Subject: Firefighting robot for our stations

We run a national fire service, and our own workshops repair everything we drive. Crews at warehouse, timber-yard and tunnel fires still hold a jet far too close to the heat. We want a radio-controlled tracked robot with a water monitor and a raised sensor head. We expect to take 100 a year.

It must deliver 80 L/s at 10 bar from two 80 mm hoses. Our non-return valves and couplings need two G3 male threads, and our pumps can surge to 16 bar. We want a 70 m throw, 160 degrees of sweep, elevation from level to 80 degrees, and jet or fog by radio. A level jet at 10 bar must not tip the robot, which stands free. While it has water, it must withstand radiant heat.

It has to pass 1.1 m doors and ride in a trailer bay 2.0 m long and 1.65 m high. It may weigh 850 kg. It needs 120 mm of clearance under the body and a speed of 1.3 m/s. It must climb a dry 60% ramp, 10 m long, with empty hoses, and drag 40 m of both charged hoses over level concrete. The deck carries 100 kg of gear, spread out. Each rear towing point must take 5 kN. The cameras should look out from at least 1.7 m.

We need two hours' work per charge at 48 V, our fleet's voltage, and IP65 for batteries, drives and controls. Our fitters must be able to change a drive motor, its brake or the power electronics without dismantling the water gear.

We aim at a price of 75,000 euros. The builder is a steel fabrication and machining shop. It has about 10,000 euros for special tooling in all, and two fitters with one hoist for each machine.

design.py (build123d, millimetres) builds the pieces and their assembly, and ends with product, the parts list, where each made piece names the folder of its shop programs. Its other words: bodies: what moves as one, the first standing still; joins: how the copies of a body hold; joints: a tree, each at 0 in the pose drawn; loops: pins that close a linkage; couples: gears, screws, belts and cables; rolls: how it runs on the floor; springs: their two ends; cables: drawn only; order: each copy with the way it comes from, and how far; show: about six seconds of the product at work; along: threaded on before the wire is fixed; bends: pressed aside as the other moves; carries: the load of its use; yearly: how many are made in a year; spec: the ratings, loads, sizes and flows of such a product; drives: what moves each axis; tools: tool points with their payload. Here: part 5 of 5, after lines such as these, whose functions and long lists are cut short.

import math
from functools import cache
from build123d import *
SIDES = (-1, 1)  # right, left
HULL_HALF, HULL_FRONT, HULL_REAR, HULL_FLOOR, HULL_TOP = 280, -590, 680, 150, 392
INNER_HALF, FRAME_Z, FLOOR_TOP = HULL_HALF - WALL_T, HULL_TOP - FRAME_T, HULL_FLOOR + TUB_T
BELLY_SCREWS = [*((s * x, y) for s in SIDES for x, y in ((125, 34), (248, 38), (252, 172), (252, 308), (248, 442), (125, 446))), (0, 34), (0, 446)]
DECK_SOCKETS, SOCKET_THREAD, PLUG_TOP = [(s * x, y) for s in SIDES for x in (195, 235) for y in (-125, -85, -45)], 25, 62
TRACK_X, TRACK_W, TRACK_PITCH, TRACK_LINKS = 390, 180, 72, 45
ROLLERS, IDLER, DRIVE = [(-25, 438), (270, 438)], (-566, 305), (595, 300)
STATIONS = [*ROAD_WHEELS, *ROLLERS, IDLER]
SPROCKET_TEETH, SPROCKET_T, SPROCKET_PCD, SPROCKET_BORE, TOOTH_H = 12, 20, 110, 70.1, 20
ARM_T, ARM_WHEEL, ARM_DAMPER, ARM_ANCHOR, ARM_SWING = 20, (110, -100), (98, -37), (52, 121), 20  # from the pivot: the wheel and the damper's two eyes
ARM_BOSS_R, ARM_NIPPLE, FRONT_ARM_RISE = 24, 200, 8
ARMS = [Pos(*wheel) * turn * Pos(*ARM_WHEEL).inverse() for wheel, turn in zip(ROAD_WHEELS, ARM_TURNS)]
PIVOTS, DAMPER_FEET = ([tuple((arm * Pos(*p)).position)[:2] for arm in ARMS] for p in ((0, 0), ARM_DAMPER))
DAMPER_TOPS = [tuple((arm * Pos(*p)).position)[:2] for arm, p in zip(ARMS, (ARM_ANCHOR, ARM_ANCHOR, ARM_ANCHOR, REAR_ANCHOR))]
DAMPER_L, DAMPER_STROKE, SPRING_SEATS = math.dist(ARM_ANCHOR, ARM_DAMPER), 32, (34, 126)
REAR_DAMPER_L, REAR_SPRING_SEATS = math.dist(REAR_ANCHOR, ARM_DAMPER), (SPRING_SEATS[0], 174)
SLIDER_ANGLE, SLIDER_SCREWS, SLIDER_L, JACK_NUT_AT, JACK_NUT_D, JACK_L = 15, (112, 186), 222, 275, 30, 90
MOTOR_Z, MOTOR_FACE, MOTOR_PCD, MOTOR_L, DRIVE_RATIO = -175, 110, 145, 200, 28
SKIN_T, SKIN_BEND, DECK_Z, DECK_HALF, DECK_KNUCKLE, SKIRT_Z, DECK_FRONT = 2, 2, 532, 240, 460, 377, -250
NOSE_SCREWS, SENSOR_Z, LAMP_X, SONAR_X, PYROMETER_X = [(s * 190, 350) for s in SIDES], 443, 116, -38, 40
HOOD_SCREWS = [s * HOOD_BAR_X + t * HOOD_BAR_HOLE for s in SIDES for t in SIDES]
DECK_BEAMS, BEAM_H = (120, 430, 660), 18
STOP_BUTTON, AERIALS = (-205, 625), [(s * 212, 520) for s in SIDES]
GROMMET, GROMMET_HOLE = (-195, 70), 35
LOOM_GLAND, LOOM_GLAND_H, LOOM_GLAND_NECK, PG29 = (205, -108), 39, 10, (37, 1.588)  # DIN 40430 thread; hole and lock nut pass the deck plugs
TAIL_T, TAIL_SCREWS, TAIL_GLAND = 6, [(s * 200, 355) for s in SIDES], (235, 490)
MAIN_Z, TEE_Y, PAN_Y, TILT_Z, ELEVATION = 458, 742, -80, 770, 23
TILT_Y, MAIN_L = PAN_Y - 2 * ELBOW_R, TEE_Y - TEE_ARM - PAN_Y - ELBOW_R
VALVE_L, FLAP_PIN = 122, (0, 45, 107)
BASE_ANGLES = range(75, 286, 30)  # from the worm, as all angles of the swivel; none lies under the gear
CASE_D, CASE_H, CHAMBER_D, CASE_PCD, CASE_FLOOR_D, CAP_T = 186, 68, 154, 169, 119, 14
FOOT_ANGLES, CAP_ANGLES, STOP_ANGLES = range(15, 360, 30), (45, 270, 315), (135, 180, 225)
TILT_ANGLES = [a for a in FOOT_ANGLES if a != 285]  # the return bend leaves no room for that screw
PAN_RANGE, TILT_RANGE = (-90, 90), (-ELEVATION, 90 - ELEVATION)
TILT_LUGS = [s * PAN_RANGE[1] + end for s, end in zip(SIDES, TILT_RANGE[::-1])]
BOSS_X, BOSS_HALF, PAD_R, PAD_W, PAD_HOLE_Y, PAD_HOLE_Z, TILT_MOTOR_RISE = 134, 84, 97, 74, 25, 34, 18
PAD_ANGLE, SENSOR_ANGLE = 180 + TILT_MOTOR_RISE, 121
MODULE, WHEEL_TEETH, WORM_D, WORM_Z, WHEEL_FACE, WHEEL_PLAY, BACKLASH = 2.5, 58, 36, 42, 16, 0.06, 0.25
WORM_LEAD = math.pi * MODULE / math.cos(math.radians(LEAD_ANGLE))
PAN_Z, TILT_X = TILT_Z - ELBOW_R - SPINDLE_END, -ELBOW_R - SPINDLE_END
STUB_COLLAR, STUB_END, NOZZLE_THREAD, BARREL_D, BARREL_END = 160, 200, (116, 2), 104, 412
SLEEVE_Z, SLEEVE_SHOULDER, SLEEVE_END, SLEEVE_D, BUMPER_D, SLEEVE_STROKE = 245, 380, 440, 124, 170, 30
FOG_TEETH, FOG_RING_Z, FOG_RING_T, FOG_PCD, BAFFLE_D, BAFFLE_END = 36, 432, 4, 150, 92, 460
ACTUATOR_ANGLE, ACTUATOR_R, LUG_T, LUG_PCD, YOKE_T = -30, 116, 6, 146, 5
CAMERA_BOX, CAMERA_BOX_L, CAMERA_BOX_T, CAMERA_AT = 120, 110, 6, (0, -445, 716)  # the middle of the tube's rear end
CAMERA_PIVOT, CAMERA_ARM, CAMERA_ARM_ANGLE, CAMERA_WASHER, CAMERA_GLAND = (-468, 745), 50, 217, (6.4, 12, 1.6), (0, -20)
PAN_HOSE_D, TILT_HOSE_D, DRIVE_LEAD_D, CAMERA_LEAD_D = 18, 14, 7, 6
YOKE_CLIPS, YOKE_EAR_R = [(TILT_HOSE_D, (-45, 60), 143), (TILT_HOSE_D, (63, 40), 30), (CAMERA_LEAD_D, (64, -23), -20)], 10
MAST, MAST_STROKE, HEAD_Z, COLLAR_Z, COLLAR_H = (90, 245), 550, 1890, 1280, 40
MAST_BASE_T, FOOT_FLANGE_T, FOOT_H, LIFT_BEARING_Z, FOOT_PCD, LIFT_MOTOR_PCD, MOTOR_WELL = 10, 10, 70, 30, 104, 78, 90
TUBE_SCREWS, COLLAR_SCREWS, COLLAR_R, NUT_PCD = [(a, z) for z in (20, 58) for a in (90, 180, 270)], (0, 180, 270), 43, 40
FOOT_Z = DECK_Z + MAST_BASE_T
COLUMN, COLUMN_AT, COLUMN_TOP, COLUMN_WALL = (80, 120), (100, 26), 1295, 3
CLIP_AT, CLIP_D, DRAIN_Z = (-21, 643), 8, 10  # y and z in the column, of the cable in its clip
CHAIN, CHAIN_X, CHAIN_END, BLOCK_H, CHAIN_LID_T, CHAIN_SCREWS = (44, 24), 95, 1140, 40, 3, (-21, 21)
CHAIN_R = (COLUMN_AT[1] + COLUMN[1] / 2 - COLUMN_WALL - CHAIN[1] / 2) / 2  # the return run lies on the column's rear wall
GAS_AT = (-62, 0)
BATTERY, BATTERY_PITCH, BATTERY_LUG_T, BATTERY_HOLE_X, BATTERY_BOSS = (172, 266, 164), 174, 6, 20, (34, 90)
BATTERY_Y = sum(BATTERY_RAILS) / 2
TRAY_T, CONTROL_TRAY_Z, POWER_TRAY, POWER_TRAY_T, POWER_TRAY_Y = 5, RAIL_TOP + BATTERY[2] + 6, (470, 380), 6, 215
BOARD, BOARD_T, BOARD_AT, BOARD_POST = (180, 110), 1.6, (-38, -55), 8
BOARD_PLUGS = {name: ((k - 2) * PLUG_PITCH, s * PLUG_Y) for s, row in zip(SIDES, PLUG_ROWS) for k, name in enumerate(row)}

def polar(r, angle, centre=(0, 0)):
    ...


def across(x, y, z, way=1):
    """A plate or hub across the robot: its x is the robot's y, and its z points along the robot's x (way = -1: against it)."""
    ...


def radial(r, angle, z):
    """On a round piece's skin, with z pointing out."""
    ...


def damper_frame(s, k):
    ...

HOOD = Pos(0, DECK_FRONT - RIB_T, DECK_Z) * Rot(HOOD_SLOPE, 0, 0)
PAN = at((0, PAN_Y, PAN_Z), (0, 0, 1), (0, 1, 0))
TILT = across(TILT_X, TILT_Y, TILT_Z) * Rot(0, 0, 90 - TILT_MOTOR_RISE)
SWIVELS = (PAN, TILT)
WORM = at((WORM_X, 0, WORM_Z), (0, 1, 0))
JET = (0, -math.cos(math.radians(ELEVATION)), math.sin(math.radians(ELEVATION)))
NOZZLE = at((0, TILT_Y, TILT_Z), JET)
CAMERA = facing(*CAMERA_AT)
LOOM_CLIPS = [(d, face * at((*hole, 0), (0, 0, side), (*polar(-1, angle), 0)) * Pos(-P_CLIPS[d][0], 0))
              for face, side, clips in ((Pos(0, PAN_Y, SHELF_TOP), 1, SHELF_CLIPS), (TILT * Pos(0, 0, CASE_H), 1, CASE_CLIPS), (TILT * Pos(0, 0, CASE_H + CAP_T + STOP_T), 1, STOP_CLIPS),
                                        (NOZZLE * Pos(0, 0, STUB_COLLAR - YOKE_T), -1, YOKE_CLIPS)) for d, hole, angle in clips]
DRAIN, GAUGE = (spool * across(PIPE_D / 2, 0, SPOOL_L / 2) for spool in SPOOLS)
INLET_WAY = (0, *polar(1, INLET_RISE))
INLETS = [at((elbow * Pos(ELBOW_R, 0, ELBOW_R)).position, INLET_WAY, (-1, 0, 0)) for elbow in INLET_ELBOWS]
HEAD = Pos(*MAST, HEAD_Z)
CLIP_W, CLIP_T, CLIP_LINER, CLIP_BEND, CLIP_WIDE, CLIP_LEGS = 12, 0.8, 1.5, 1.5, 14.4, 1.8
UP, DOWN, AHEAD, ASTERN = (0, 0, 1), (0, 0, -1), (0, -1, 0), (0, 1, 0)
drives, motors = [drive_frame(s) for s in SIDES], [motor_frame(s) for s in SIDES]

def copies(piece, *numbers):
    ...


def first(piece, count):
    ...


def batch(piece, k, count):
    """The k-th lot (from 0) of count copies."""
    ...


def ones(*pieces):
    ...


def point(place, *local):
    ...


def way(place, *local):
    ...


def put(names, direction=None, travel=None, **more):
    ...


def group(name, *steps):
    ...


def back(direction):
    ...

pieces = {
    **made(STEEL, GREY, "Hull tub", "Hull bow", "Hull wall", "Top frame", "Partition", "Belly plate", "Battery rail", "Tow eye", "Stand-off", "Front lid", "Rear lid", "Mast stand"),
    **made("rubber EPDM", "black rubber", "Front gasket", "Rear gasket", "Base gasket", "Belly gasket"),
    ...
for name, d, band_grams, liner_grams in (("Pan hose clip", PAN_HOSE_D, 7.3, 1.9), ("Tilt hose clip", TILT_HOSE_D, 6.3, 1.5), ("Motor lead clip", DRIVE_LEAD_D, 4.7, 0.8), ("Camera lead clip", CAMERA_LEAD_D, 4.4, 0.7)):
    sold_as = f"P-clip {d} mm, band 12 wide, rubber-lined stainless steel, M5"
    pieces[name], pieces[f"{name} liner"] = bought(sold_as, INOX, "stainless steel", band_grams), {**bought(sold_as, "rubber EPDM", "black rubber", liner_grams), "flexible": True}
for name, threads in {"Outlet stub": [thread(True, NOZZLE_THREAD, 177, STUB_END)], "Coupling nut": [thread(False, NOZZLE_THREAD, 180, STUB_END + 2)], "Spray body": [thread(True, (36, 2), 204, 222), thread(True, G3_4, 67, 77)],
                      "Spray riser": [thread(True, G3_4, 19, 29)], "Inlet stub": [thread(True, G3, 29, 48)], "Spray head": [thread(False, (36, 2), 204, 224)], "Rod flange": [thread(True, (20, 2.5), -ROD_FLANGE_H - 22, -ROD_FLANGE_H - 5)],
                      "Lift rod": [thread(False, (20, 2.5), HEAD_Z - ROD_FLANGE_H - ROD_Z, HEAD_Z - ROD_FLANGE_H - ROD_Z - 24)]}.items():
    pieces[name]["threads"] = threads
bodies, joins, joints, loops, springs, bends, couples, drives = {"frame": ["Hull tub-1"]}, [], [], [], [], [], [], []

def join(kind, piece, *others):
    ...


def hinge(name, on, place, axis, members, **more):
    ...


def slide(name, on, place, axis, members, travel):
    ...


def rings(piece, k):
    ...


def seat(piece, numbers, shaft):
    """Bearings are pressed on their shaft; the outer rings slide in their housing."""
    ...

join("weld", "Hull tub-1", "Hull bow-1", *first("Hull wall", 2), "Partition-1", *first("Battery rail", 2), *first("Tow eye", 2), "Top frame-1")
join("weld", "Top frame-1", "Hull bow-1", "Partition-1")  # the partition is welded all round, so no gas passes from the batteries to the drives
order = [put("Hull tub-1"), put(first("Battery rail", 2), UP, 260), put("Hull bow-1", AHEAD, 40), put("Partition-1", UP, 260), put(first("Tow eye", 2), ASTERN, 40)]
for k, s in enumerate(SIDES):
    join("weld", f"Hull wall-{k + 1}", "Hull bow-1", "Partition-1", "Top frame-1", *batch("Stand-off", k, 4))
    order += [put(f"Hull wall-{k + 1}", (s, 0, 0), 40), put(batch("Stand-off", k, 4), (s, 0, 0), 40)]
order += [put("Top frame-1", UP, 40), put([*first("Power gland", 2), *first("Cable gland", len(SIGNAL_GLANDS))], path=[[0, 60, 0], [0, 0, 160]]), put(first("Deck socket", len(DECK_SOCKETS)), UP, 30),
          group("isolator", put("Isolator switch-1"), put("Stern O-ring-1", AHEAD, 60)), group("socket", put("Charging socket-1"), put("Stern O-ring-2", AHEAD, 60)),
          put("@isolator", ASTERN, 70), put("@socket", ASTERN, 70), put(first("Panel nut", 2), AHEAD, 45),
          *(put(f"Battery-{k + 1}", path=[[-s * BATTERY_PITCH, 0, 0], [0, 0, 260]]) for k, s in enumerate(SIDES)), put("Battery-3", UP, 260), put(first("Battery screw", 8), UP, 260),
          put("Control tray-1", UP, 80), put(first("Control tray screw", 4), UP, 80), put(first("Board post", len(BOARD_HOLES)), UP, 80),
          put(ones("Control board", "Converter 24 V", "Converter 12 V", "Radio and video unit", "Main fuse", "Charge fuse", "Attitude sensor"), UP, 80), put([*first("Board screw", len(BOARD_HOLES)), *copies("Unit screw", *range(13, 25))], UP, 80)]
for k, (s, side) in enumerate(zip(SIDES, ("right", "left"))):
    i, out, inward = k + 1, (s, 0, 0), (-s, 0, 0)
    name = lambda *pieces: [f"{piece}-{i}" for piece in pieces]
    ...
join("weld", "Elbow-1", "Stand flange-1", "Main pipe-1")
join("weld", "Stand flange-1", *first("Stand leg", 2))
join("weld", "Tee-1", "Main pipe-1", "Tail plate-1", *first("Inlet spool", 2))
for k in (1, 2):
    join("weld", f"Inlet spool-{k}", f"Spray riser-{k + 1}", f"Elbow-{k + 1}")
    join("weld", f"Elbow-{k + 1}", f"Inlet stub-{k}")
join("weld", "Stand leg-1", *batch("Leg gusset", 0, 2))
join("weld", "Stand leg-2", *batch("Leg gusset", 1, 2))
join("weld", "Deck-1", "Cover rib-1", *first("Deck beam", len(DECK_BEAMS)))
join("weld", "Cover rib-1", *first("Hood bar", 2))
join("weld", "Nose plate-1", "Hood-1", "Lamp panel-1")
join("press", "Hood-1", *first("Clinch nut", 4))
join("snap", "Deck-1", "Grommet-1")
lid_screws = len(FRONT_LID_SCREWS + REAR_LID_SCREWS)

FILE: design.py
order += [put(ones("Front gasket", "Rear gasket"), UP, 40), put(first("Lid washer", lid_screws), UP, 40), put("Front lid-1", UP, 40),
          group("rear lid", put("Rear lid-1"), put("Power tray-1", DOWN, 20), put(first("Tray screw", 4), DOWN, 30)), put("@rear lid", UP, 50), put(first("Lid screw", lid_screws), UP, 50),
          group("water main", put("Stand flange-1"), put("Elbow-1", DOWN, 40), put(first("Stand leg", 2), DOWN, 160), *(put(batch("Leg gusset", k, 2), (s, 0, 0), 80) for k, s in enumerate(SIDES)),
                put("Main pipe-1", ASTERN, 40), put("Tail plate-1", ASTERN, 40), put("Tee-1", ASTERN, 60),
                *(put(piece, (s, 0, 0), 40) for k, s in enumerate(SIDES) for piece in (f"Inlet spool-{k + 1}", f"Elbow-{k + 2}")), put(first("Inlet stub", 2), INLET_WAY, 40),
                put("Spray riser-2", DOWN, 20), put("Spray riser-3", UP, 20), put("Cable gland-6", ASTERN, 15)),
          put("@water main", UP, 120), put(first("Leg screw", 4), UP, 170), put(first("Tail screw", 2), ASTERN, 40), put("Mast stand-1", UP, 160), put(first("Stand screw", 4), UP, 160),
          group("deck", put("Deck-1"), put(first("Deck beam", len(DECK_BEAMS)), DOWN, 170), put("Cover rib-1", AHEAD, 30), put(first("Hood bar", 2), AHEAD, 30),
                put("Grommet-1", UP, 10), put("Loom gland-1", UP, 20), put("Loom gland nut-1", DOWN, 60), put([*first("Antenna", 2), *ones("Emergency stop body", "Emergency stop button")], UP, 60), put([*first("Antenna nut", 2), "Emergency stop nut-1"], DOWN, 60)),
          put("@deck", UP, 260), put(batch("Skirt screw", 0, 4), (-1, 0, 0), 40), put(batch("Skirt screw", 1, 4), (1, 0, 0), 40),
          group("hood", put("Hood-1"), put("Nose plate-1", AHEAD, 30), put("Lamp panel-1", AHEAD, 30), put(first("Clinch nut", 4), back(way(HOOD)), 140),
                *(put(unit, AHEAD, 70) for unit in (ones("Lamp", "Lamp glass"), ["Lamp-2", "Lamp glass-2"], ones("Obstacle sensor", "Obstacle sensor face"), ones("Pyrometer", "Pyrometer window"))),
                put([*first("Lamp nut", 2), *copies("Panel nut", 3, 4)], ASTERN, 50), put("Hatch-1", way(HOOD), 80), put(first("Hatch screw", 4), way(HOOD), 80))]

# Running gear
for k, (s, side) in enumerate(zip(SIDES, ("right", "left"))):
    out, inward, x = (s, 0, 0), (-s, 0, 0), s * TRACK_X
    join("press", f"Inner side plate-{k + 1}", *batch("Plate spacer", k, 4))
    order += [group(f"{side} side frame", put(f"Inner side plate-{k + 1}"), put([*batch("Plate spacer", k, 4), f"Jack nut-{k + 1}"], out, 40), put(f"Outer side plate-{k + 1}", out, 40)),
              put(f"@{side} side frame", out, 90), put(batch("Plate washer", k, 2), out, 20), put(batch("Plate screw", k, 2), out, 100), put(batch("Stand-off cap", k, 2), out, 40), put(batch("Cap screw", k, 2), out, 140), put(batch("Cap cover", k + 2, 2), out, 20)]
    for e in (2 * k + 1, 2 * k + 2):
        join("press", f"Idler cap-{e}", f"Cap cover-{e}")
        join("press", f"Stand-off cap-{e}", f"Cap cover-{e + 4}")
    outer_wheels = []
    for j, place in enumerate(STATIONS):
        n, a, r = len(STATIONS) * k + j, 4 * k + j + 1, 2 * k + j - 4
        hub, axle, pair = f"Wheel hub-{n + 1}", f"Wheel axle-{n + 1}", (2 * n + 1, 2 * n + 2)
        seat("Wheel bearing", pair, axle)
        if j < 4:
            label, carrier, ends = f"{side} road wheel {j + 1}", f"Swing arm-{a}", [batch("Road wheel", a - 1, 2), batch("Wheel screw", 6 * k + j, 2)]
        elif j < 6:
            label, carrier, ends = f"{side} roller {j - 3}", f"Roller bracket-{r + 1}", [batch("Top roller", r, 2), batch("Wheel screw", 6 * k + j, 2)]
        else:
            label, carrier, ends = f"{side} idler", f"Idler slider-{k + 1}", [batch(piece, k, 2) for piece in ("Idler wheel", "Idler cap", "Idler screw", "Cap cover")]
        cover = copies("Hub cover", 6 * k + j + 1) if j < 6 else []
        join("press", carrier, hub)
        join("press", ends[0][k], *cover)
        steps, on = [put(carrier), put(hub, (1, 0, 0), 60), put(rings("Wheel bearing", pair[0]), (-1, 0, 0), 40), put(axle, (1, 0, 0), 100), put(rings("Wheel bearing", pair[1]), (1, 0, 0), 50)], "frame"
        if j < 4:
            on, damper, rod, frame = f"{side} arm {j + 1}", f"{side} damper {j + 1}", f"{side} damper rod {j + 1}", damper_frame(s, j)
            bushes = batch("Pivot bush", a - 1, 2)
            *unit, coil = (f"{part.capitalize()}-{a - k}" if j < 3 else f"Rear {part}-{k + 1}" for part in ("damper body", "damper rod", "bump stop", "suspension spring"))
            hinge(on, "frame", (x, *PIVOTS[j]), way(across(x, 0, 0) * ARMS[j]), [carrier, hub, f"Grease nipple-{a}", *bushes, *copies("Wheel bearing outer", *pair)], range=[0, ARM_SWING])
            hinge(damper, "frame", (x, *DAMPER_TOPS[j]), (1, 0, 0), unit[:1])
            slide(rod, damper, point(frame, 0, 0, 80), back(way(frame)), [*unit[1:], f"Damper screw-{8 + a}", f"Damper nut-{a}"], [0, DAMPER_STROKE])
            loops.append({"between": [rod, on], "at": [x, *DAMPER_FEET[j]], "axis": [1, 0, 0]})
            bends.append([unit[2], unit[0]])
            upper, lower = SPRING_SEATS if j < 3 else REAR_SPRING_SEATS
            springs.append({"copy": coil, "from": [damper, point(frame, 0, 0, upper)], "to": [rod, point(frame, 0, 0, lower)]})
            join("press", carrier, *bushes)
            steps += [put(bushes[0], (-1, 0, 0), 40), put(bushes[1], (1, 0, 0), 40), put(f"Grease nipple-{a}", way(across(x, 0, 0) * ARMS[j] * radial(1, ARM_NIPPLE, 0)), 20),
                      put([*unit, coil], back(way(frame)), 60), put(f"Damper screw-{8 + a}", out, 70), put(f"Damper nut-{a}", inward, 50)]
        hinge(label, on, (x, *place), (1, 0, 0), [axle, *copies("Wheel bearing inner", *pair), *(c for lot in ends for c in lot), *cover])
        couples.append({"follows": label, "drive": f"{side} track", "between": [ends[0][0], f"Sprocket-{k + 1}"], "belt": f"Track-{k + 1}"})
        order.append(group(label, *steps, *(put(lot[1 - k], inward, 60) for lot in ends)))
        outer_wheels += [put(piece, out, 90) for piece in (*(lot[k] for lot in ends), *cover)]
        if j < 4:
            order += [put(f"@{label}", DOWN if j < 3 else way(frame), 220), put([f"Pivot screw-{a}", f"Damper screw-{a}"], out, 90), put(f"Pivot nut-{a}", inward, 30)]
        elif j < 6:
            order += [put(f"@{label}", UP, 160), put(batch("Clamp screw", 3 * k + j - 4, 2), out, 90)]
        else:
            order += [put(f"@{label}", (0, *polar(-1, SLIDER_ANGLE)), 260), put(batch("Clamp screw", 3 * k + 2, 2), out, 90), put(f"Jack screw-{k + 1}", (0, *polar(1, SLIDER_ANGLE)), 70)]
    order += [put(f"Track-{k + 1}", in_place="wound"), *outer_wheels]

# Monitor
pan_pipework = ones("Spindle", "Cross pipe", "Return bend", "Tilt flange", "Shelf", "Spray riser", "Stop lug") + ["Elbow-4"]
tilt_pipework = ["Spindle-2", "Elbow-5", *copies("Stop lug", 2, 3), *ones("Outlet stub", "Nozzle yoke", "Camera cheek")]
turning = [[f"{piece}-{k + 1}" for piece in ("Worm wheel", "Home target", "Wheel key", "Circlip", "Cap O-ring")] + batch("Spindle O-ring", k, 2) + batch("Swivel bearing inner", k, 2) for k in range(2)]
spray = ["Spray seal-1", "Spray valve-1", "Spray seal-2", *ones("Spray body", "Spray ring", "Spray head", "Spray cap", "Spray cap screw")]
loom_holds = [[f"{piece} clip-{n}", f"{piece} clip liner-{n}", f"Loom screw-{k + 1}"]
              for k, (piece, n) in enumerate((("Pan hose", 1), ("Pan hose", 2), *((piece, n) for piece in ("Motor lead", "Tilt hose") for n in (1, 2, 3)), ("Camera lead", 1)))]
pan_holds, tilt_holds = sum(loom_holds[:-len(YOKE_CLIPS)], []), sum(loom_holds[-len(YOKE_CLIPS):], [])
hinge("pan", "frame", point(PAN), UP, [*pan_pipework, *turning[0], *spray, *pan_holds, *copies("Swivel bearing outer", 3, 4), *copies("Worm bearing outer", 3, 4), "Gear housing-2", "Bearing cap-2", "Worm cover-2", "Gearmotor-2", "Home switch-2",
                                       "Stop plate-2", "Grease nipple-10", *first("Tilt housing screw", len(TILT_ANGLES)), "Shelf shim-1", *first("Shelf washer", 2), *first("Shelf screw", 2), *batch("Bearing cap screw", 1, 3), *batch("Stop plate screw", 1, 3), *batch("Worm end screw", 1, 8)], range=list(PAN_RANGE))
hinge("tilt", "pan", point(TILT, 0, 0, WORM_Z), (-1, 0, 0), [*tilt_pipework, *turning[1], *tilt_holds, *ones("Spider", "Baffle stem", "Spider screw", "Nozzle barrel", "Coupling nut", "Baffle", "Baffle screw", "Sleeve actuator"),
      *first("Barrel O-ring", 3), *first("Guide band", 2), *first("Actuator screw", 2)], range=list(TILT_RANGE))
hinge("camera aim", "tilt", (-CAMERA_BOX / 2, *CAMERA_PIVOT), (-1, 0, 0), [*ones("Camera box", "Camera box front", "Camera box back", "Camera gland", "Jet camera", "Jet camera window"),
      *first("Camera screw", 2), *first("Camera box washer", 2), *first("Camera box screw", 2)], range=[0, ELEVATION], holds_by=ones("Camera box", "Camera cheek"))
slide("nozzle sleeve", "tilt", point(NOZZLE, 0, 0, SLEEVE_Z), JET, [*ones("Pattern sleeve", "Fog ring", "Sleeve lug", "Sleeve actuator rod", "Rod end screw"), *first("Fog ring screw", 4), *copies("Actuator screw", 3, 4)], [0, SLEEVE_STROKE])
drives.append({"joint": "nozzle sleeve", "by": ones("Sleeve actuator", "Sleeve actuator rod"), "rated": 800, "peak": 1000, "speed": 6, "brake": True})
join("weld", "Spindle-1", "Elbow-4", "Shelf-1", "Stop lug-1")
join("weld", "Spindle-2", *copies("Stop lug", 2, 3))
join("weld", "Cross pipe-1", "Elbow-4", "Return bend-1", "Spray riser-1")
join("weld", "Return bend-1", "Tilt flange-1")
join("weld", "Elbow-5", "Spindle-2", "Outlet stub-1")
join("weld", "Nozzle yoke-1", "Outlet stub-1", "Camera cheek-1")
join("weld", "Camera box-1", "Camera box front-1")
# The lugs are welded on the spindles' blanks, and seats and grooves turned after. Shelf (from above) and elbows are then welded to the 3 mm neck, 23 and 34 from the nearest seat
order += [group("pan spindle", put("Spindle-1"), put("Stop lug-1", UP, 40)), group("tilt spindle", put("Spindle-2"), *(put(f"Stop lug-{k + 2}", way(TILT * radial(1, a, 0)), 30) for k, a in enumerate(TILT_LUGS)))]
weldments = [[put("@pan spindle"), put("Shelf-1", UP, 40), put("Elbow-4", UP, 40), put("Cross pipe-1", (-1, 0, 0), 40), put("Return bend-1", (-1, 0, 0), 40), put("Tilt flange-1", (1, 0, 0), 30), put("Spray riser-1", UP, 40)],
             [put("Outlet stub-1"), put("Nozzle yoke-1", back(JET), 90), put("Camera cheek-1", (-1, 0, 0), 30), put("Elbow-5", back(JET), 40), put("@tilt spindle", (-1, 0, 0), 40)]]
for k, (joint, frame) in enumerate(zip(("pan", "tilt"), SWIVELS)):
    i, axis, along = k + 1, way(frame), way(frame * WORM)
    hinge(f"{joint} worm", ("frame", "pan")[k], point(frame * WORM), along, [f"Worm-{i}", f"Gearmotor shaft-{i}", f"Worm key-{i}", *batch("Worm bearing inner", k, 2)])
    couples.append({"follows": f"{joint} worm", "drive": joint, "ratio": (-WHEEL_TEETH, WHEEL_TEETH)[k], "between": [f"Worm-{i}", f"Worm wheel-{i}"]})
    drives.append({"joint": joint, "by": [f"Gearmotor-{i}", f"Gearmotor shaft-{i}"], "rated": 150, "peak": 300, "speed": 12, "brake": True})
    seat("Worm bearing", (2 * k + 1, 2 * k + 2), f"Worm-{i}")
    seat("Swivel bearing", (2 * k + 1, 2 * k + 2), f"Spindle-{i}")
    join("press", f"Worm wheel-{i}", f"Home target-{i}")
    join("snap", f"Spindle-{i}", f"Circlip-{i}")
    order += [group(f"{joint} wheel", put(f"Worm wheel-{i}"), put(f"Home target-{i}", way(frame * radial(1, SENSOR_ANGLE, 0)), 25)),
              group(f"{joint} worm shaft", put(f"Worm-{i}"), put(rings("Worm bearing", 2 * k + 2), along, 30)),
              group(f"{joint} motor", put([f"Gearmotor-{i}", f"Gearmotor shaft-{i}"]), put(f"Worm key-{i}", path=[way(frame * WORM, 5, 0, 0), way(frame * WORM, 0, 0, -20)])),
              group(f"{joint} waterway", *weldments[k], put(f"Cap O-ring-{i}", back(axis), 110), put(f"Bearing cap-{i}", back(axis), 110), put(rings("Swivel bearing", 2 * k + 2), back(axis), 100), put(f"Wheel key-{i}", way(frame, 1, 0, 0), 50),
                    put(f"@{joint} wheel", back(axis), 90), put(rings("Swivel bearing", 2 * k + 1), back(axis), 50), put(f"Circlip-{i}", back(axis), 30), *(put(ring, back(axis), 30) for ring in batch("Spindle O-ring", k, 2)[::-1]),
                    put(f"Stop plate-{i}", way(frame, -1, 0, 0), 200))]
    # The worm brings the motor's bearing with it. The far bearing is pressed on while both ends of the bore are open, with the anvil on the worm's own end, so no force passes through balls or teeth
    gear = [put(f"@{joint} waterway", axis, 100), *(put(screw, axis, 50) for screw in batch("Bearing cap screw", k, 3) + batch("Stop plate screw", k, 3)), put(f"Grease nipple-{8 + i}", axis, 15),
            put(f"@{joint} worm shaft", along, 170, lead=WORM_LEAD, at=point(frame * WORM)), put(rings("Worm bearing", 2 * k + 1), back(along), 30),
            put(f"Worm cover-{i}", back(along), 20), put(batch("Worm end screw", 2 * k, 4), back(along), 25),
            put(f"@{joint} motor", along, 30), put(batch("Worm end screw", 2 * k + 1, 4), along, 180), put(f"Home switch-{i}", way(frame * radial(1, SENSOR_ANGLE, 0)), 25)]
    if joint == "pan":
        order += [group("pan housing", put("Gear housing-1"), put("Base flange-1", DOWN, 30), put(first("Pan housing screw", len(FOOT_ANGLES)), DOWN, 50)), put("Base gasket-1", UP, 30), put("@pan housing", UP, 30), put(first("Base screw", len(BASE_ANGLES)), UP, 90), *gear]
    else:
        order += [group("tilt gear", put("Gear housing-2"), *gear), put("@tilt gear", axis, 100),  # built on the bench: in place, the cross pipe lies behind the worm
                  *(put(f"Tilt housing screw-{n}", path=[[-38, 0, 0], [0, 0, s * 90], [-200, 0, 0]]) for n, s in zip((9, 10), SIDES)),  # inside the return bend, tightened with an L key
                  put(copies("Tilt housing screw", *range(1, 9), 11), back(axis), 50), put("Shelf shim-1", axis, 70), put(first("Shelf washer", 2), DOWN, 40), put(first("Shelf screw", 2), DOWN, 40)]
order += [group("stem", put("Spider-1"), put("Baffle stem-1", JET, 20), put("Spider screw-1", back(JET), 40)), put("@stem", JET, 40), group("barrel", put("Nozzle barrel-1"), put("Barrel O-ring-3", back(JET), 20)), put("@barrel", JET, 270), put("Coupling nut-1", JET, 280),
          put(first("Barrel O-ring", 2), JET, 150), put(first("Guide band", 2), in_place="wound"), put(ones("Sleeve actuator", "Sleeve actuator rod"), JET, 40), put(first("Actuator screw", 2), back(JET), 30),
          group("sleeve", put("Pattern sleeve-1"), put("Fog ring-1", JET, 30), put(first("Fog ring screw", 4), JET, 30), put("Sleeve lug-1", back(JET), 150), put(copies("Actuator screw", 3, 4), back(JET), 160)),
          put("@sleeve", JET, 210), put("Rod end screw-1", JET, 80), put("Baffle-1", JET, 80), put("Baffle screw-1", JET, 60),
          group("camera", put("Camera box-1"), put("Camera box front-1", AHEAD, 20), put(ones("Jet camera", "Jet camera window"), AHEAD, 130), put("Camera box back-1", ASTERN, 20), put([*first("Camera screw", 2), "Camera gland-1"], ASTERN, 30)),
          put("@camera", path=[[0, 0, -20], [0, -200, 0]]), put(first("Camera box washer", 2), (-1, 0, 0), 30), put(first("Camera box screw", 2), (-1, 0, 0), 30), *(put(piece, UP, 50) for piece in spray)]
for (*parts, screw), (_, place) in zip(loom_holds, LOOM_CLIPS):  # the loom is drawn up through its gland, and clipped at its marks
    order += [put(parts, way(place), 15), put(screw, way(place), 15)]
order.append(put(copies("Loom screw", 10, 11), UP, 15))

# Mast
head = [*ones("Head floor", "Head shell", "Gas detector", "Chain block", "Column lid", "Cable chain", "Guide tube", "Guide plug", "Rod flange", "Lift rod", "Nut holder", "Lead nut"), "Cable gland-5", *first("Head screw", 2), *first("Head shell screw", 4),
        *(c for piece in ("Head camera", "Head camera window", "Head camera nut", "Chain screw") for c in first(piece, 2)), *copies("Unit screw", 25, 26), *batch("Lift screw", 1, 4)]
slide("mast", "frame", (*MAST, COLLAR_Z + COLLAR_H / 2), UP, head, [-MAST_STROKE, 0])
hinge("mast screw", "frame", (*MAST, FOOT_Z + LIFT_BEARING_Z), UP, ones("Lead screw", "Lead screw circlip", "Lift motor shaft", "Lift bearing inner"))
couples.append({"follows": "mast screw", "drive": "mast", "ratio": -360 / 4, "between": ones("Lead screw", "Lead nut"), "unit": True})
drives.append({"joint": "mast", "by": ones("Lift motor", "Lift motor shaft"), "rated": 400, "peak": 800, "speed": 20, "brake": True})
seat("Lift bearing", [1], "Lead screw-1")
join("press", *ones("Mast collar", "Rod bush", "Rod wiper", "Guide bush"))
join("snap", *ones("Mast foot", "Bore circlip"))
join("snap", *ones("Lead screw", "Lead screw circlip"))
for pair in (("Mast base", "Column"), ("Nut holder", "Lift rod"), ("Guide tube", "Guide plug")):
    join("weld", *ones(*pair))
order += [group("column", put("Mast base-1"), put("Column-1", UP, 30), put("Cable gland-4", DOWN, 30), put(ones("Cable clip", "Cable clip liner"), UP, 130), put("Clip screw-1", (1, 0, 0), 30), put("Clip nut-1", path=[[-20, 0, 0], [0, 0, 130]])),
          put("@column", UP, 40), put(first("Mast base screw", 4), UP, 40), put("Mast stay-1", (-1, 0, 0), 30), put(first("Stay screw", 2), (-1, 0, 0), 60),
          group("lift rod", put("Nut holder-1"), put("Lift rod-1", UP, 30)), group("foot", put("Mast foot-1"), put(rings("Lift bearing", 1), UP, 50), put("Bore circlip-1", UP, 40)),
          group("collar", put("Mast collar-1"), put("Rod bush-1", DOWN, 40), put(ones("Rod wiper", "Guide bush"), UP, 40)),
          group("lift", put(ones("Lead screw", "Lead nut")), put("@lift rod", UP, 80), put(batch("Lift screw", 1, 4), DOWN, 40), put("@foot", DOWN, 80), put("Lead screw circlip-1", DOWN, 40),
                put(ones("Lift motor", "Lift motor shaft"), DOWN, 40), put(batch("Lift screw", 0, 4), DOWN, 140), put("Mast tube-1", UP, 1340),
                *(put(f"Mast tube screw-{k + 1}", (*polar(1, a), 0), 40) for k, (a, _) in enumerate(TUBE_SCREWS)), put("@collar", UP, 620),
                *(put(f"Collar screw-{k + 1}", (*polar(1, a), 0), 30) for k, a in enumerate(COLLAR_SCREWS)), put("Rod flange-1", UP, 40)),  # thread lock holds the flange against the screw's torque
          put("@lift", UP, 150), *(put(screw, UP, 30) for screw in first("Foot screw", 4)), put("Stay screw-3", DOWN, 40), group("guide", put("Guide tube-1"), put("Guide plug-1", UP, 40)), put("@guide", UP, 200),
          group("head floor", put("Head floor-1"), put(["Gas detector-1", "Cable gland-5"], UP, 20), put(copies("Unit screw", 25, 26), UP, 60), put("Chain block-1", DOWN, 20), put("Column lid-1", DOWN, 20), put(ones("Cable chain", "Chain return"), DOWN, 20),
                put(first("Chain screw", 2), DOWN, 60)), put("@head floor", UP, 220), put(first("Head screw", 2), UP, 70), put(first("Chain anchor screw", 2), ASTERN, 30),
          group("head shell", put("Head shell-1"), *(put([f"Head camera-{k + 1}", f"Head camera window-{k + 1}"], (0, s, 0), 80) for k, s in enumerate(SIDES)),
                *(put(f"Head camera nut-{k + 1}", path=[[0, -s * 62, 0], [0, 0, -110]]) for k, s in enumerate(SIDES))), put("@head shell", UP, 80), *(put(screw, DOWN, 30) for screw in first("Head shell screw", 4))]

# Hose inlets, drain, hood and belly. At 80 L/s the jet pushes back with 3.2 kN, 3.6 without losses. Aimed level it pitches the hull 1.6 degrees on the preloaded rear springs, and it would take 3.75 kN to tip it.
# With the water off the controller parks the nozzle at 25 degrees, where 16 bar cannot tip the robot, and lowers it only as far as the pressure transmitter and the attitude sensor allow.
for k, inlet in enumerate(INLETS):
    hinge(f"check flap {k + 1}", "frame", point(inlet * Pos(0, 0, 24), *FLAP_PIN), (-1, 0, 0), [f"Check valve flap-{k + 1}"], range=[0, 55], holds_by="load")
    order += [put(piece, INLET_WAY, 40) for piece in (f"Inlet seal-{2 * k + 1}", [f"Check valve-{k + 1}", f"Check valve flap-{k + 1}"], f"Inlet seal-{2 * k + 2}", f"Hose coupling-{k + 1}")]
order += [put("Spray seal-3", DOWN, 30), put("Drain valve-1", DOWN, 30), put("Spray seal-4", UP, 30), put("Pressure transmitter-1", UP, 30),
          *(put(f"Deck plug-{k + 1}", path=[[0, 0, 14], [0, -200 - y, 0], [-x / 8, 0, 0], [0, -500, 0]]) for k, (x, y) in list(enumerate(DECK_SOCKETS))[::-1]),  # a hand reaches the plugs through the rib
          put("@hood", AHEAD, 360), put(first("Nose screw", 2), AHEAD, 40), put(first("Hood screw", len(HOOD_SCREWS)), way(HOOD), 30),
          put([*first("Traction drive", 2), *ones("Contactor", "Branch breakers", "Fan", "Charging unit")], DOWN, 260), put(first("Unit screw", 12), DOWN, 260),  # on stands, as in service
          group("belly plate", put("Belly plate-1"), put("Belly gasket-1", UP, 20), put(first("Lid washer", lid_screws + len(BELLY_SCREWS))[lid_screws:], UP, 20)),
          put("@belly plate", DOWN, 40), put(first("Belly screw", len(BELLY_SCREWS)), DOWN, 40)]

# Supply and wiring
#   Three 48 V, 30 Ah batteries in parallel (450 A peak) -> 400 A fuse above them -> isolator -> precharged contactor -> two traction drives (70 mm2, 360 A peak).
#   Charging unit -> 20 A breaker -> 6 mm2 lead -> 25 A fuse, 32 from its tap on the batteries' side of the main fuse: the lead is protected at both ends.
#   48 V behind the isolator -> 30 A breaker -> converters: 24 V 40 A to the control board, which takes 36 A at most, on three pairs of 13 A contacts; 12 V 10 A to the radio and video unit, which feeds cameras, gas detector and attitude sensor.
#   The hull carries no current: the batteries' minus goes to the traction drives (70 mm2) and to the converters (6 mm2), and the charging unit's to the left drive's terminal (6 mm2).
#   Track motors (80 A, 180 A peak, three cores of 25 mm2), their brakes and encoders: each on its traction drive; the drives, the contactor's coil and the fan: board plug "drives".
#   The 24 V for nose, pan, tilt, lift, lamps, fan and the stop button's loop each has its own PTC fuse, and the outside sensors have their own CAN bus: a shorted sensor lead leaves contactor, drives and radio working.
#   Pan, tilt (5 A, 12 A peak) and lift (3 A, 8 A peak) gear motors: a bridge of four MOSFETs and a shunt each, with their absolute CAN encoders, and the home switches of pan and tilt, on the same plug.
#   Sleeve actuator (1.5 A, 3 A peak) and its potentiometer: a fourth such bridge. Lamps (0.9 A): a MOSFET. Obstacle sensor, pyrometer, radio and, by way of the lift motor's plug, the pressure transmitter: CAN.
#   Every lead leaves the hull by a keyed socket and plug, so hood, deck, monitor and mast unplug with the lids shut.
#   The stop button lies in series with the contactor's coil and the bridges' enable line: it cuts all drives, and the spring brakes close.
cables = []


def rounded(radius, *way_points):
    """The stations (body, point, direction) along straight runs with round corners; a name among the points hands the way over to that body."""
    body, corners = "frame", []
    for p in way_points:
        if isinstance(p, str):
            body = p
        else:
            corners.append((body, Vector(*p)))
    runs = [b - a for (_, a), (_, b) in zip(corners, corners[1:])]
    stations = [(*corners[0], runs[0])]
    for (body, p), before, after in zip(corners[1:], runs, runs[1:]):
        cut = min(radius * math.tan(math.radians(before.get_angle(after)) / 2) + 1, before.length - (stations[-1][1] - p + before).length - 1, after.length - 1)
        stations += [(body, p - before.normalized() * cut, before), (body, p + after.normalized() * cut, after)]
    return [*stations, (*corners[-1], runs[-1])]


def lay(d, stations, finish="black rubber"):
    cables.append({"d": d, "finish": finish, "through": [[body, [round(v, 1) for v in p], [round(v, 3) for v in run.normalized()]] for body, p, run in stations]})


def cable(d, *way_points, bend=3.5, finish="black rubber"):
    """A cable whose corners are rounded to bend diameters."""
    lay(d, rounded(bend * d, *way_points), finish)


def in_clip(k, along):
    """A point on the axis of the loom's k-th clip, so far past its middle."""
    d, place = LOOM_CLIPS[k]
    return point(place, 0, -along, d / 2 + CLIP_LINER + CLIP_T)


def in_hose(hose, shift, twist=0):
    """The stations of a lead that starts beside its hose's middle by shift, and winds round it by twist degrees."""
    stations, before = [], hose[0][2].normalized()
    for k, (body, p, run) in enumerate(hose):
        run = run.normalized()
        shift, before = shift - (before + run) * shift.dot(run) / (1 + before.dot(run)), run
        stations.append((body, p + shift.rotate(Axis((0, 0, 0), run), twist * k / (len(hose) - 1)), run))
    return stations


def from_deck(x, y, angle):
    """From the deck plug at x, y up into the gland, and through the pan hose."""
    stations = in_hose(pan_hose, Vector(*polar(4, angle)), -120)
    start = stations[0][1]
    return rounded(25, *deck_plug(x, y, 468), start - Vector(0, 0, 14), start)[:-1] + stations


def onward(stations, straight, radius, *way_points):
    """A lead leaves its hose straight, and goes on by the points given."""
    body, p, run = stations[-1]
    return stations + rounded(radius, body, p, p + run.normalized() * straight, *way_points)[1:]


def plug(name):
    """From a plug on the control board up to the level of the loom."""
    x, y = BOARD_AT[0] + BOARD_PLUGS[name][0], BATTERY_Y + BOARD_AT[1] + BOARD_PLUGS[name][1]
    return (x, y, CONTROL_TRAY_Z + TRAY_T + BOARD_POST + BOARD_T + 8), (x, y, LOOM_Z)


def lane(y):
    """The height at which the lead for a deck socket at y runs under the frame."""
    return 346 - (y + 85) / 5


def to_socket(name, x, y, start):
    """From a plug on the board, off the control tray at start, and up into the deck socket at x, y."""
    beside = x - math.copysign(13, x)
    return *plug(name), (math.copysign(140, x), start, LOOM_Z), (beside, start + 40, lane(y)), (beside, y - 34, lane(y)), (x, y, lane(y)), (x, y, FRAME_Z)


def from_radio(socket, x, y):
    """From the radio and video unit's rear face, under the other leads, to the deck socket at x, y."""
    low = 300 - abs(x) / 4
    return (socket, BATTERY_Y + 110, 370), (socket, -190, 370), (socket, y, low), (x, y, low), (x, y, FRAME_Z)


def deck_plug(x, y, z):
    """From the plug at x, y up to the height z."""
    return (x, y, HULL_TOP + PLUG_TOP), (x, y, z)


LOOM_Z, RED, ORANGE = 387, "red rubber", "orange rubber"
pan_motor, tilt_motor = (f * WORM * Pos(0, 0, BOSS_HALF) for f in SWIVELS)
pan_switch, tilt_switch = (f * radial(CASE_D / 2, SENSOR_ANGLE, WORM_Z) for f in SWIVELS)
sleeve_motor = NOZZLE * Pos(*polar(ACTUATOR_R, ACTUATOR_ANGLE), STUB_COLLAR)
poles, terminal_box = BATTERY_Y + BATTERY[1] / 2, DRIVE[0] - MOTOR_FACE - MOTOR_L + 73

for s in SIDES:
    for z, finish in ((195, "black rubber"), (222, RED)):
        cable(10, (s * 55, poles, z), (s * 55, poles + 50, z), (s * 132, poles + 50, z), (s * 132, poles, z), finish=finish)  # links between the batteries
cable(16, (-65, poles, 258), (-65, -155, 258), (-65, -155, 366), (-65, -213, 366), bend=3.2, finish=RED)  # battery to fuse

cable(16, (-125, -213, 366), (-125, -170, 366), (-100, -70, 300), (-100, 70, 300), (-9, 170, 300), (-9, 632, 300), finish=RED)  # fuse to isolator
cable(16, (9, 632, 300), (9, 580, 300), (9, 480, 250), (9, 200, 250), (-135, 118, 250), (-135, 118, 316), finish=RED)  # isolator to contactor
cable(16, (45, poles, 300), (45, -205, 300), (50, -150, 325), (-40, -75, 300), (-40, 60, 300), (30, 110, 255), (203, 110, 290), (203, 185, 290))  # battery to the left drive
cable(12, (173, 198, 355), (-173, 198, 355))  # return between the drives
cable(16, (-165, 108, 345), (-222, 108, 345), (-222, 185, 345), finish=RED)  # contactor to the right drive
cable(12, (-173, 198, 375), (173, 198, 375), finish=RED)  # feed between the drives
cable(7, (5, 644, 243), (5, 610, 243), (29, 560, 243), (29, 180, 243), (130, 140, 290), (130, 140, 338))  # charging socket to charging unit
cable(7, (130, 148, 365), (130, 183, 365), (-70, 183, 365), (-70, 158, 365))  # charging unit to its breaker
cable(6, (203, 140, 338), (203, 140, 303), (203, 185, 303))  # charging unit's return, to the left drive's minus terminal
cable(6, (-80, 78, 355), (-80, 62, 355), (-90, 30, 355), (-90, -60, 355), (42, -160, 358), (42, -231, 358), (19, -231, 358), finish=RED)  # that breaker to the charge fuse
cable(8, (-23, -231, 358), (-55, -231, 358), finish=RED)  # charge fuse to the batteries' terminal on the main fuse
cable(6, (-105, 108, 365), (-88, 108, 365), finish=RED)  # the contactor's live terminal to the converters' breaker
for s in SIDES:
    for d, step in ((10, 0), (10, 12), (10, 24), (5, 34)):
        cable(d, (s * (192 + step), 365, 372), (s * (192 + step), 401 + step, 372), (s * (120 - step), 401 + step, 372), (s * (120 - step), terminal_box, 372), finish=ORANGE)  # three phases, and the brake's pair
    cable(6, (s * 183, 185, 305), (s * 183, 160, 305), (s * 105, 165, 318), (s * 105, 211, 318))  # encoder
cable(9, (-60, 78, 355), (-60, 62, 355), (-50, 30, 355), (-50, -50, 355), (75, -150, 368), (75, -205, 376), (75, -250, 376), (75, -274, 366), (75, -286, 366))  # 48 V to the converters
cable(6, (113, -286, 366), (113, -262, 366), (162, -262, 366), (162, -232, 300), (57, -232, 300), (57, poles, 300))  # converters' return, to the batteries' minus terminal
cable(9, (126, -345, 358), (166, -345, 358), (166, -420, 358), (132, -420, 358))
(x, y, z), _ = plug("supply")
for step in (-5.2, 0, 5.2):
    cable(5, (56, y + step - 14, 378), (x, y + step, 378), (x, y + step, z - 2), bend=3, finish=RED)  # 24 V to the board
cable(5, (62, -320, 360), (42, -320, 360), finish=RED)  # 12 V to the radio
cable(4, (42, -292, 368), (60, -292, 368), (60, -249, 360))  # attitude sensor
cable(4, *plug("radio"), (-2, -456, LOOM_Z), (-2, -430, 374), (-2, -381, 362), (-2, -361, 362))
cable(7, *plug("drives"), (140, -490, LOOM_Z), (245, -470, 350), (245, -240, 350), (215, -200, 310), (100, -70, 300), (100, 45, 300), (222, 90, 322), (222, 185, 322))  # CAN, coil and fan
cable(5, (173, 198, 338), (-173, 198, 338))  # CAN between the drives
cable(4, (-180, 185, 372), (-180, 160, 372), (-135, 160, 372), (-135, 138, 372))  # contactor's coil
cable(4, (180, 185, 378), (180, 167, 378), (70, 167, 378), (70, 128, 378))  # fan

# Under the frame to the deck sockets
for d, *route in ((6, "lamps", -235, -125, -495), (6, "nose", -195, -125, -465), (6, "stop", -235, -45, -440), (7, "pan", -195, -45, -380), (4, "pan", -195, -85, -405),
                  (7, "tilt", 195, -125, -330), (7, "lift", 195, -45, -355), (7, "sleeve", 235, -125, -375)):
    cable(d, *to_socket(*route), bend=3.2)
for d, *route in ((5, -28, -235, -85), (8, -10, 235, -45), (5, 4, 235, -85), (6, 17, 195, -85)):
    cable(d, *from_radio(*route))

# From the deck plugs, under the cover
cable(6, *deck_plug(-235, -125, 482), (-200, -280, 465), (-LAMP_X, -480, SENSOR_Z), (-LAMP_X, -555, SENSOR_Z))
cable(5, (8 - LAMP_X, -555, SENSOR_Z + 8), (8 - LAMP_X, -515, SENSOR_Z + 8), (LAMP_X, -515, SENSOR_Z), (LAMP_X, -555, SENSOR_Z))
cable(6, *deck_plug(-195, -125, 486), (-170, -280, 450), (SONAR_X, -480, 430), (SONAR_X, -520, SENSOR_Z - 4), (SONAR_X, -551, SENSOR_Z - 4))
cable(4, (SONAR_X + 7, -551, SENSOR_Z), (SONAR_X + 7, -528, SENSOR_Z), (PYROMETER_X, -528, SENSOR_Z), (PYROMETER_X, -551, SENSOR_Z))
cable(6, *deck_plug(-235, -45, 480), (*STOP_BUTTON, 445), (*STOP_BUTTON, DECK_Z - 47))
for s, aerial in zip(SIDES, AERIALS):
    cable(5, *deck_plug(s * 235, -85, 500), (s * 248, 100, 497), (s * 248, 420, 485), (*aerial, 475), (*aerial, DECK_Z - 16))
cable(7, *deck_plug(-195, -45, 482), (GROMMET[0] + 5, GROMMET[1], 482), (GROMMET[0] + 5, GROMMET[1], PAN_Z + WORM_Z), point(pan_motor, 36, 0, 106))
cable(4, *deck_plug(-195, -85, 495), (GROMMET[0] - 6, GROMMET[1], 495), (GROMMET[0] - 6, GROMMET[1], 555), (-200, -140, 555), point(pan_switch, 0, 0, 70), point(pan_switch, 0, 0, 28))
cable(7, *deck_plug(195, -45, 490), (246, 100, 440), (246, MAST[1], 440), (MAST[0] + 28, MAST[1], 440))
cable(5, (MAST[0] + 28, MAST[1], 425), (246, MAST[1], 425), (246, 480, 425), (TAIL_GLAND[0], 640, TAIL_GLAND[1]), (TAIL_GLAND[0], 728, TAIL_GLAND[1]), (TAIL_GLAND[0] - 40, 728, 615), point(GAUGE, 0, 0, 106), point(GAUGE, 0, 0, 78))

# Up the column to a clip, over into the chain's fixed end, and through the chain to the head
column, run = (MAST[0] + COLUMN_AT[0], MAST[1] + COLUMN_AT[1]), MAST[0] + CHAIN_X
clipped, anchor = (column[0] + COLUMN[0] / 2 - COLUMN_WALL - 6.3, column[1] + CLIP_AT[0]), MAST[1] + 2 * CHAIN_R
cable(8, *deck_plug(235, -45, 488), (262, 100, 455), (262, column[1], 455), (*column, 455), (*column, 570), (*clipped, 700), (*clipped, 1275), (run, anchor, 1275), (run, anchor, CHAIN_END - CHAIN_R), (run, MAST[1], CHAIN_END - CHAIN_R),
      "mast", point(HEAD, CHAIN_X, 0, 60), point(HEAD, GAS_AT[0] + 28, 0, 42), bend=3.2)
for s in SIDES:
    cable(4, "mast", point(HEAD, GAS_AT[0], s * 15, 54), point(HEAD, GAS_AT[0], s * 15, 75), point(HEAD, 0, s * 15, 70), point(HEAD, 0, s * 51, 70))

# The leads of tilt motor, sleeve actuator and camera are torsion-rated PUR cable, in hoses of silicone-coated glass braid (bores 15 and 13) whose ends are bonded to them with glue-lined shrink tube.
# The pan hose stands in a loop of 500 between the deck's gland and two clips on the shelf. The tilt hose takes two leads on, in a loop of 360 between the clips on stop plate and yoke.
pan_loop = [("pan", Vector(257, -53, 727), Vector(-21, 58, 79)), ("pan", Vector(178, -21, 767), Vector(-98, -14, -17))]
tilt_loop = [("pan", Vector(-117, -423, 712), Vector(-28, -92, 26)), ("pan", Vector(-125, -450, 812), Vector(28, 59, 76))]
aim_loop = [("tilt", Vector(65, -396, 745), Vector(-10, 61, -78)), ("camera aim", Vector(31, -368, 702), Vector(-87, -20, -43))]
mouth = CLIP_WIDE / 2
pan_hose = [*rounded(0, (*LOOM_GLAND, DECK_Z - LOOM_GLAND_NECK), (*LOOM_GLAND, DECK_Z + LOOM_GLAND_H)), *pan_loop, *rounded(0, "pan", in_clip(0, -mouth), in_clip(1, 12))]
tilt_hose = [*rounded(4 * TILT_HOSE_D, "pan", in_clip(1, 12), in_clip(1, 45), (-100, TILT_Y, 694), in_clip(5, -24), in_clip(5, mouth)), *tilt_loop,
             *rounded(4 * TILT_HOSE_D, "tilt", in_clip(6, -mouth), in_clip(6, 45), in_clip(7, -56), in_clip(7, 12))]
motor_lead, sleeve_lead, camera_lead = from_deck(195, -125, 220), from_deck(235, -125, 340), from_deck(195, -85, 100)
apart = (camera_lead[-1][1] - sleeve_lead[-1][1]).normalized()
lay(DRIVE_LEAD_D, onward(motor_lead, 15, 25, in_clip(2, -24), in_clip(2, 34), in_clip(3, -35), in_clip(4, 50), *(point(tilt_motor, *polar(r, -35), z) for r, z in ((66, 70), (66, 120), (36, 120)))))
cable(4, "pan", point(tilt_switch, 0, 0, 28), point(tilt_switch, 0, 0, 60), point(tilt_motor, -62, 0, 140), point(tilt_motor, -36, 0, 140))
lay(DRIVE_LEAD_D, onward(sleeve_lead + in_hose(tilt_hose, -apart * CAMERA_LEAD_D / 2)[2:], 15, 30, point(sleeve_motor, 65, 0, -5), point(sleeve_motor, 65, 0, 70), point(sleeve_motor, 26, 0, 70)))
lay(CAMERA_LEAD_D, [*camera_lead, *in_hose(tilt_hose, apart * DRIVE_LEAD_D / 2)[2:], *rounded(0, "tilt", in_clip(8, -mouth), in_clip(8, mouth)), *aim_loop,
                    *rounded(0, "camera aim", point(CAMERA, *CAMERA_GLAND, -25), point(CAMERA, *CAMERA_GLAND, 0))])
lay(PAN_HOSE_D, pan_hose)
lay(TILT_HOSE_D, tilt_hose)

product = {
    "name": "Tracked firefighting robot with water monitor and sensor mast",
    "yearly": 100,
    "pieces": pieces, "bodies": bodies, "joins": joins, "joints": joints, "loops": loops, "springs": springs, "bends": bends, "couples": couples, "drives": drives, "cables": cables, "order": order,
    "rolls": {"along": list(AHEAD), "wheels": []},
    "carries": [{"on": ["Deck-1"], "newtons": 1000}],
    "tools": [{"on": "Baffle-1", "at": point(NOZZLE, 0, 0, BAFFLE_END), "payload_kg": 3}],  # the water in the nozzle
    "show": [{"move": {"mast": -MAST_STROKE, "tilt": -15, "camera aim": ELEVATION}, "seconds": 1}, {"move": {"roll": SPROCKET_TEETH * TRACK_PITCH, "right track": 360, "left track": 360}, "seconds": 1.5}, {"move": {"mast": 0, "pan": 60, "tilt": 35}, "seconds": 1.5},
             {"move": {"pan": -60, "nozzle sleeve": SLEEVE_STROKE}, "seconds": 2}, {"move": {"pan": 0, "tilt": 0, "nozzle sleeve": 0}, "seconds": 1}],
    "spec": {"grams": 700000,
             "size": [1740, 960, 2000], "mates": [["Inlet stub-1", "G3"], ["Inlet stub-2", "G3"]], "volts": 48, "watts": 1400, "run_hours": 2, "ip": 65,  # IP65 is the hull's; cover, column and head are open below
             "flows": [{"of": "water", "bar": 10, "in": point(inlet, 0, 0, 24 + VALVE_L + 40), "out": point(NOZZLE, 0, 30, BARREL_END - 16), "open": {f"check flap {k + 1}": 55}, "shut": {f"check flap {k + 1}": 0}} for k, inlet in enumerate(INLETS)],
             "loads": [{"on": "Nozzle barrel-1", "newtons": 3600, "way": back(JET)}, {"on": "Baffle-1", "newtons": 4500, "way": list(JET)},  # the jet's reaction at 80 L/s without losses, and the water on the baffle
                       {"in": "Main pipe-1", "bar": 16}, {"on": "Tow eye-1", "newtons": 5000, "way": list(ASTERN)}]},
}
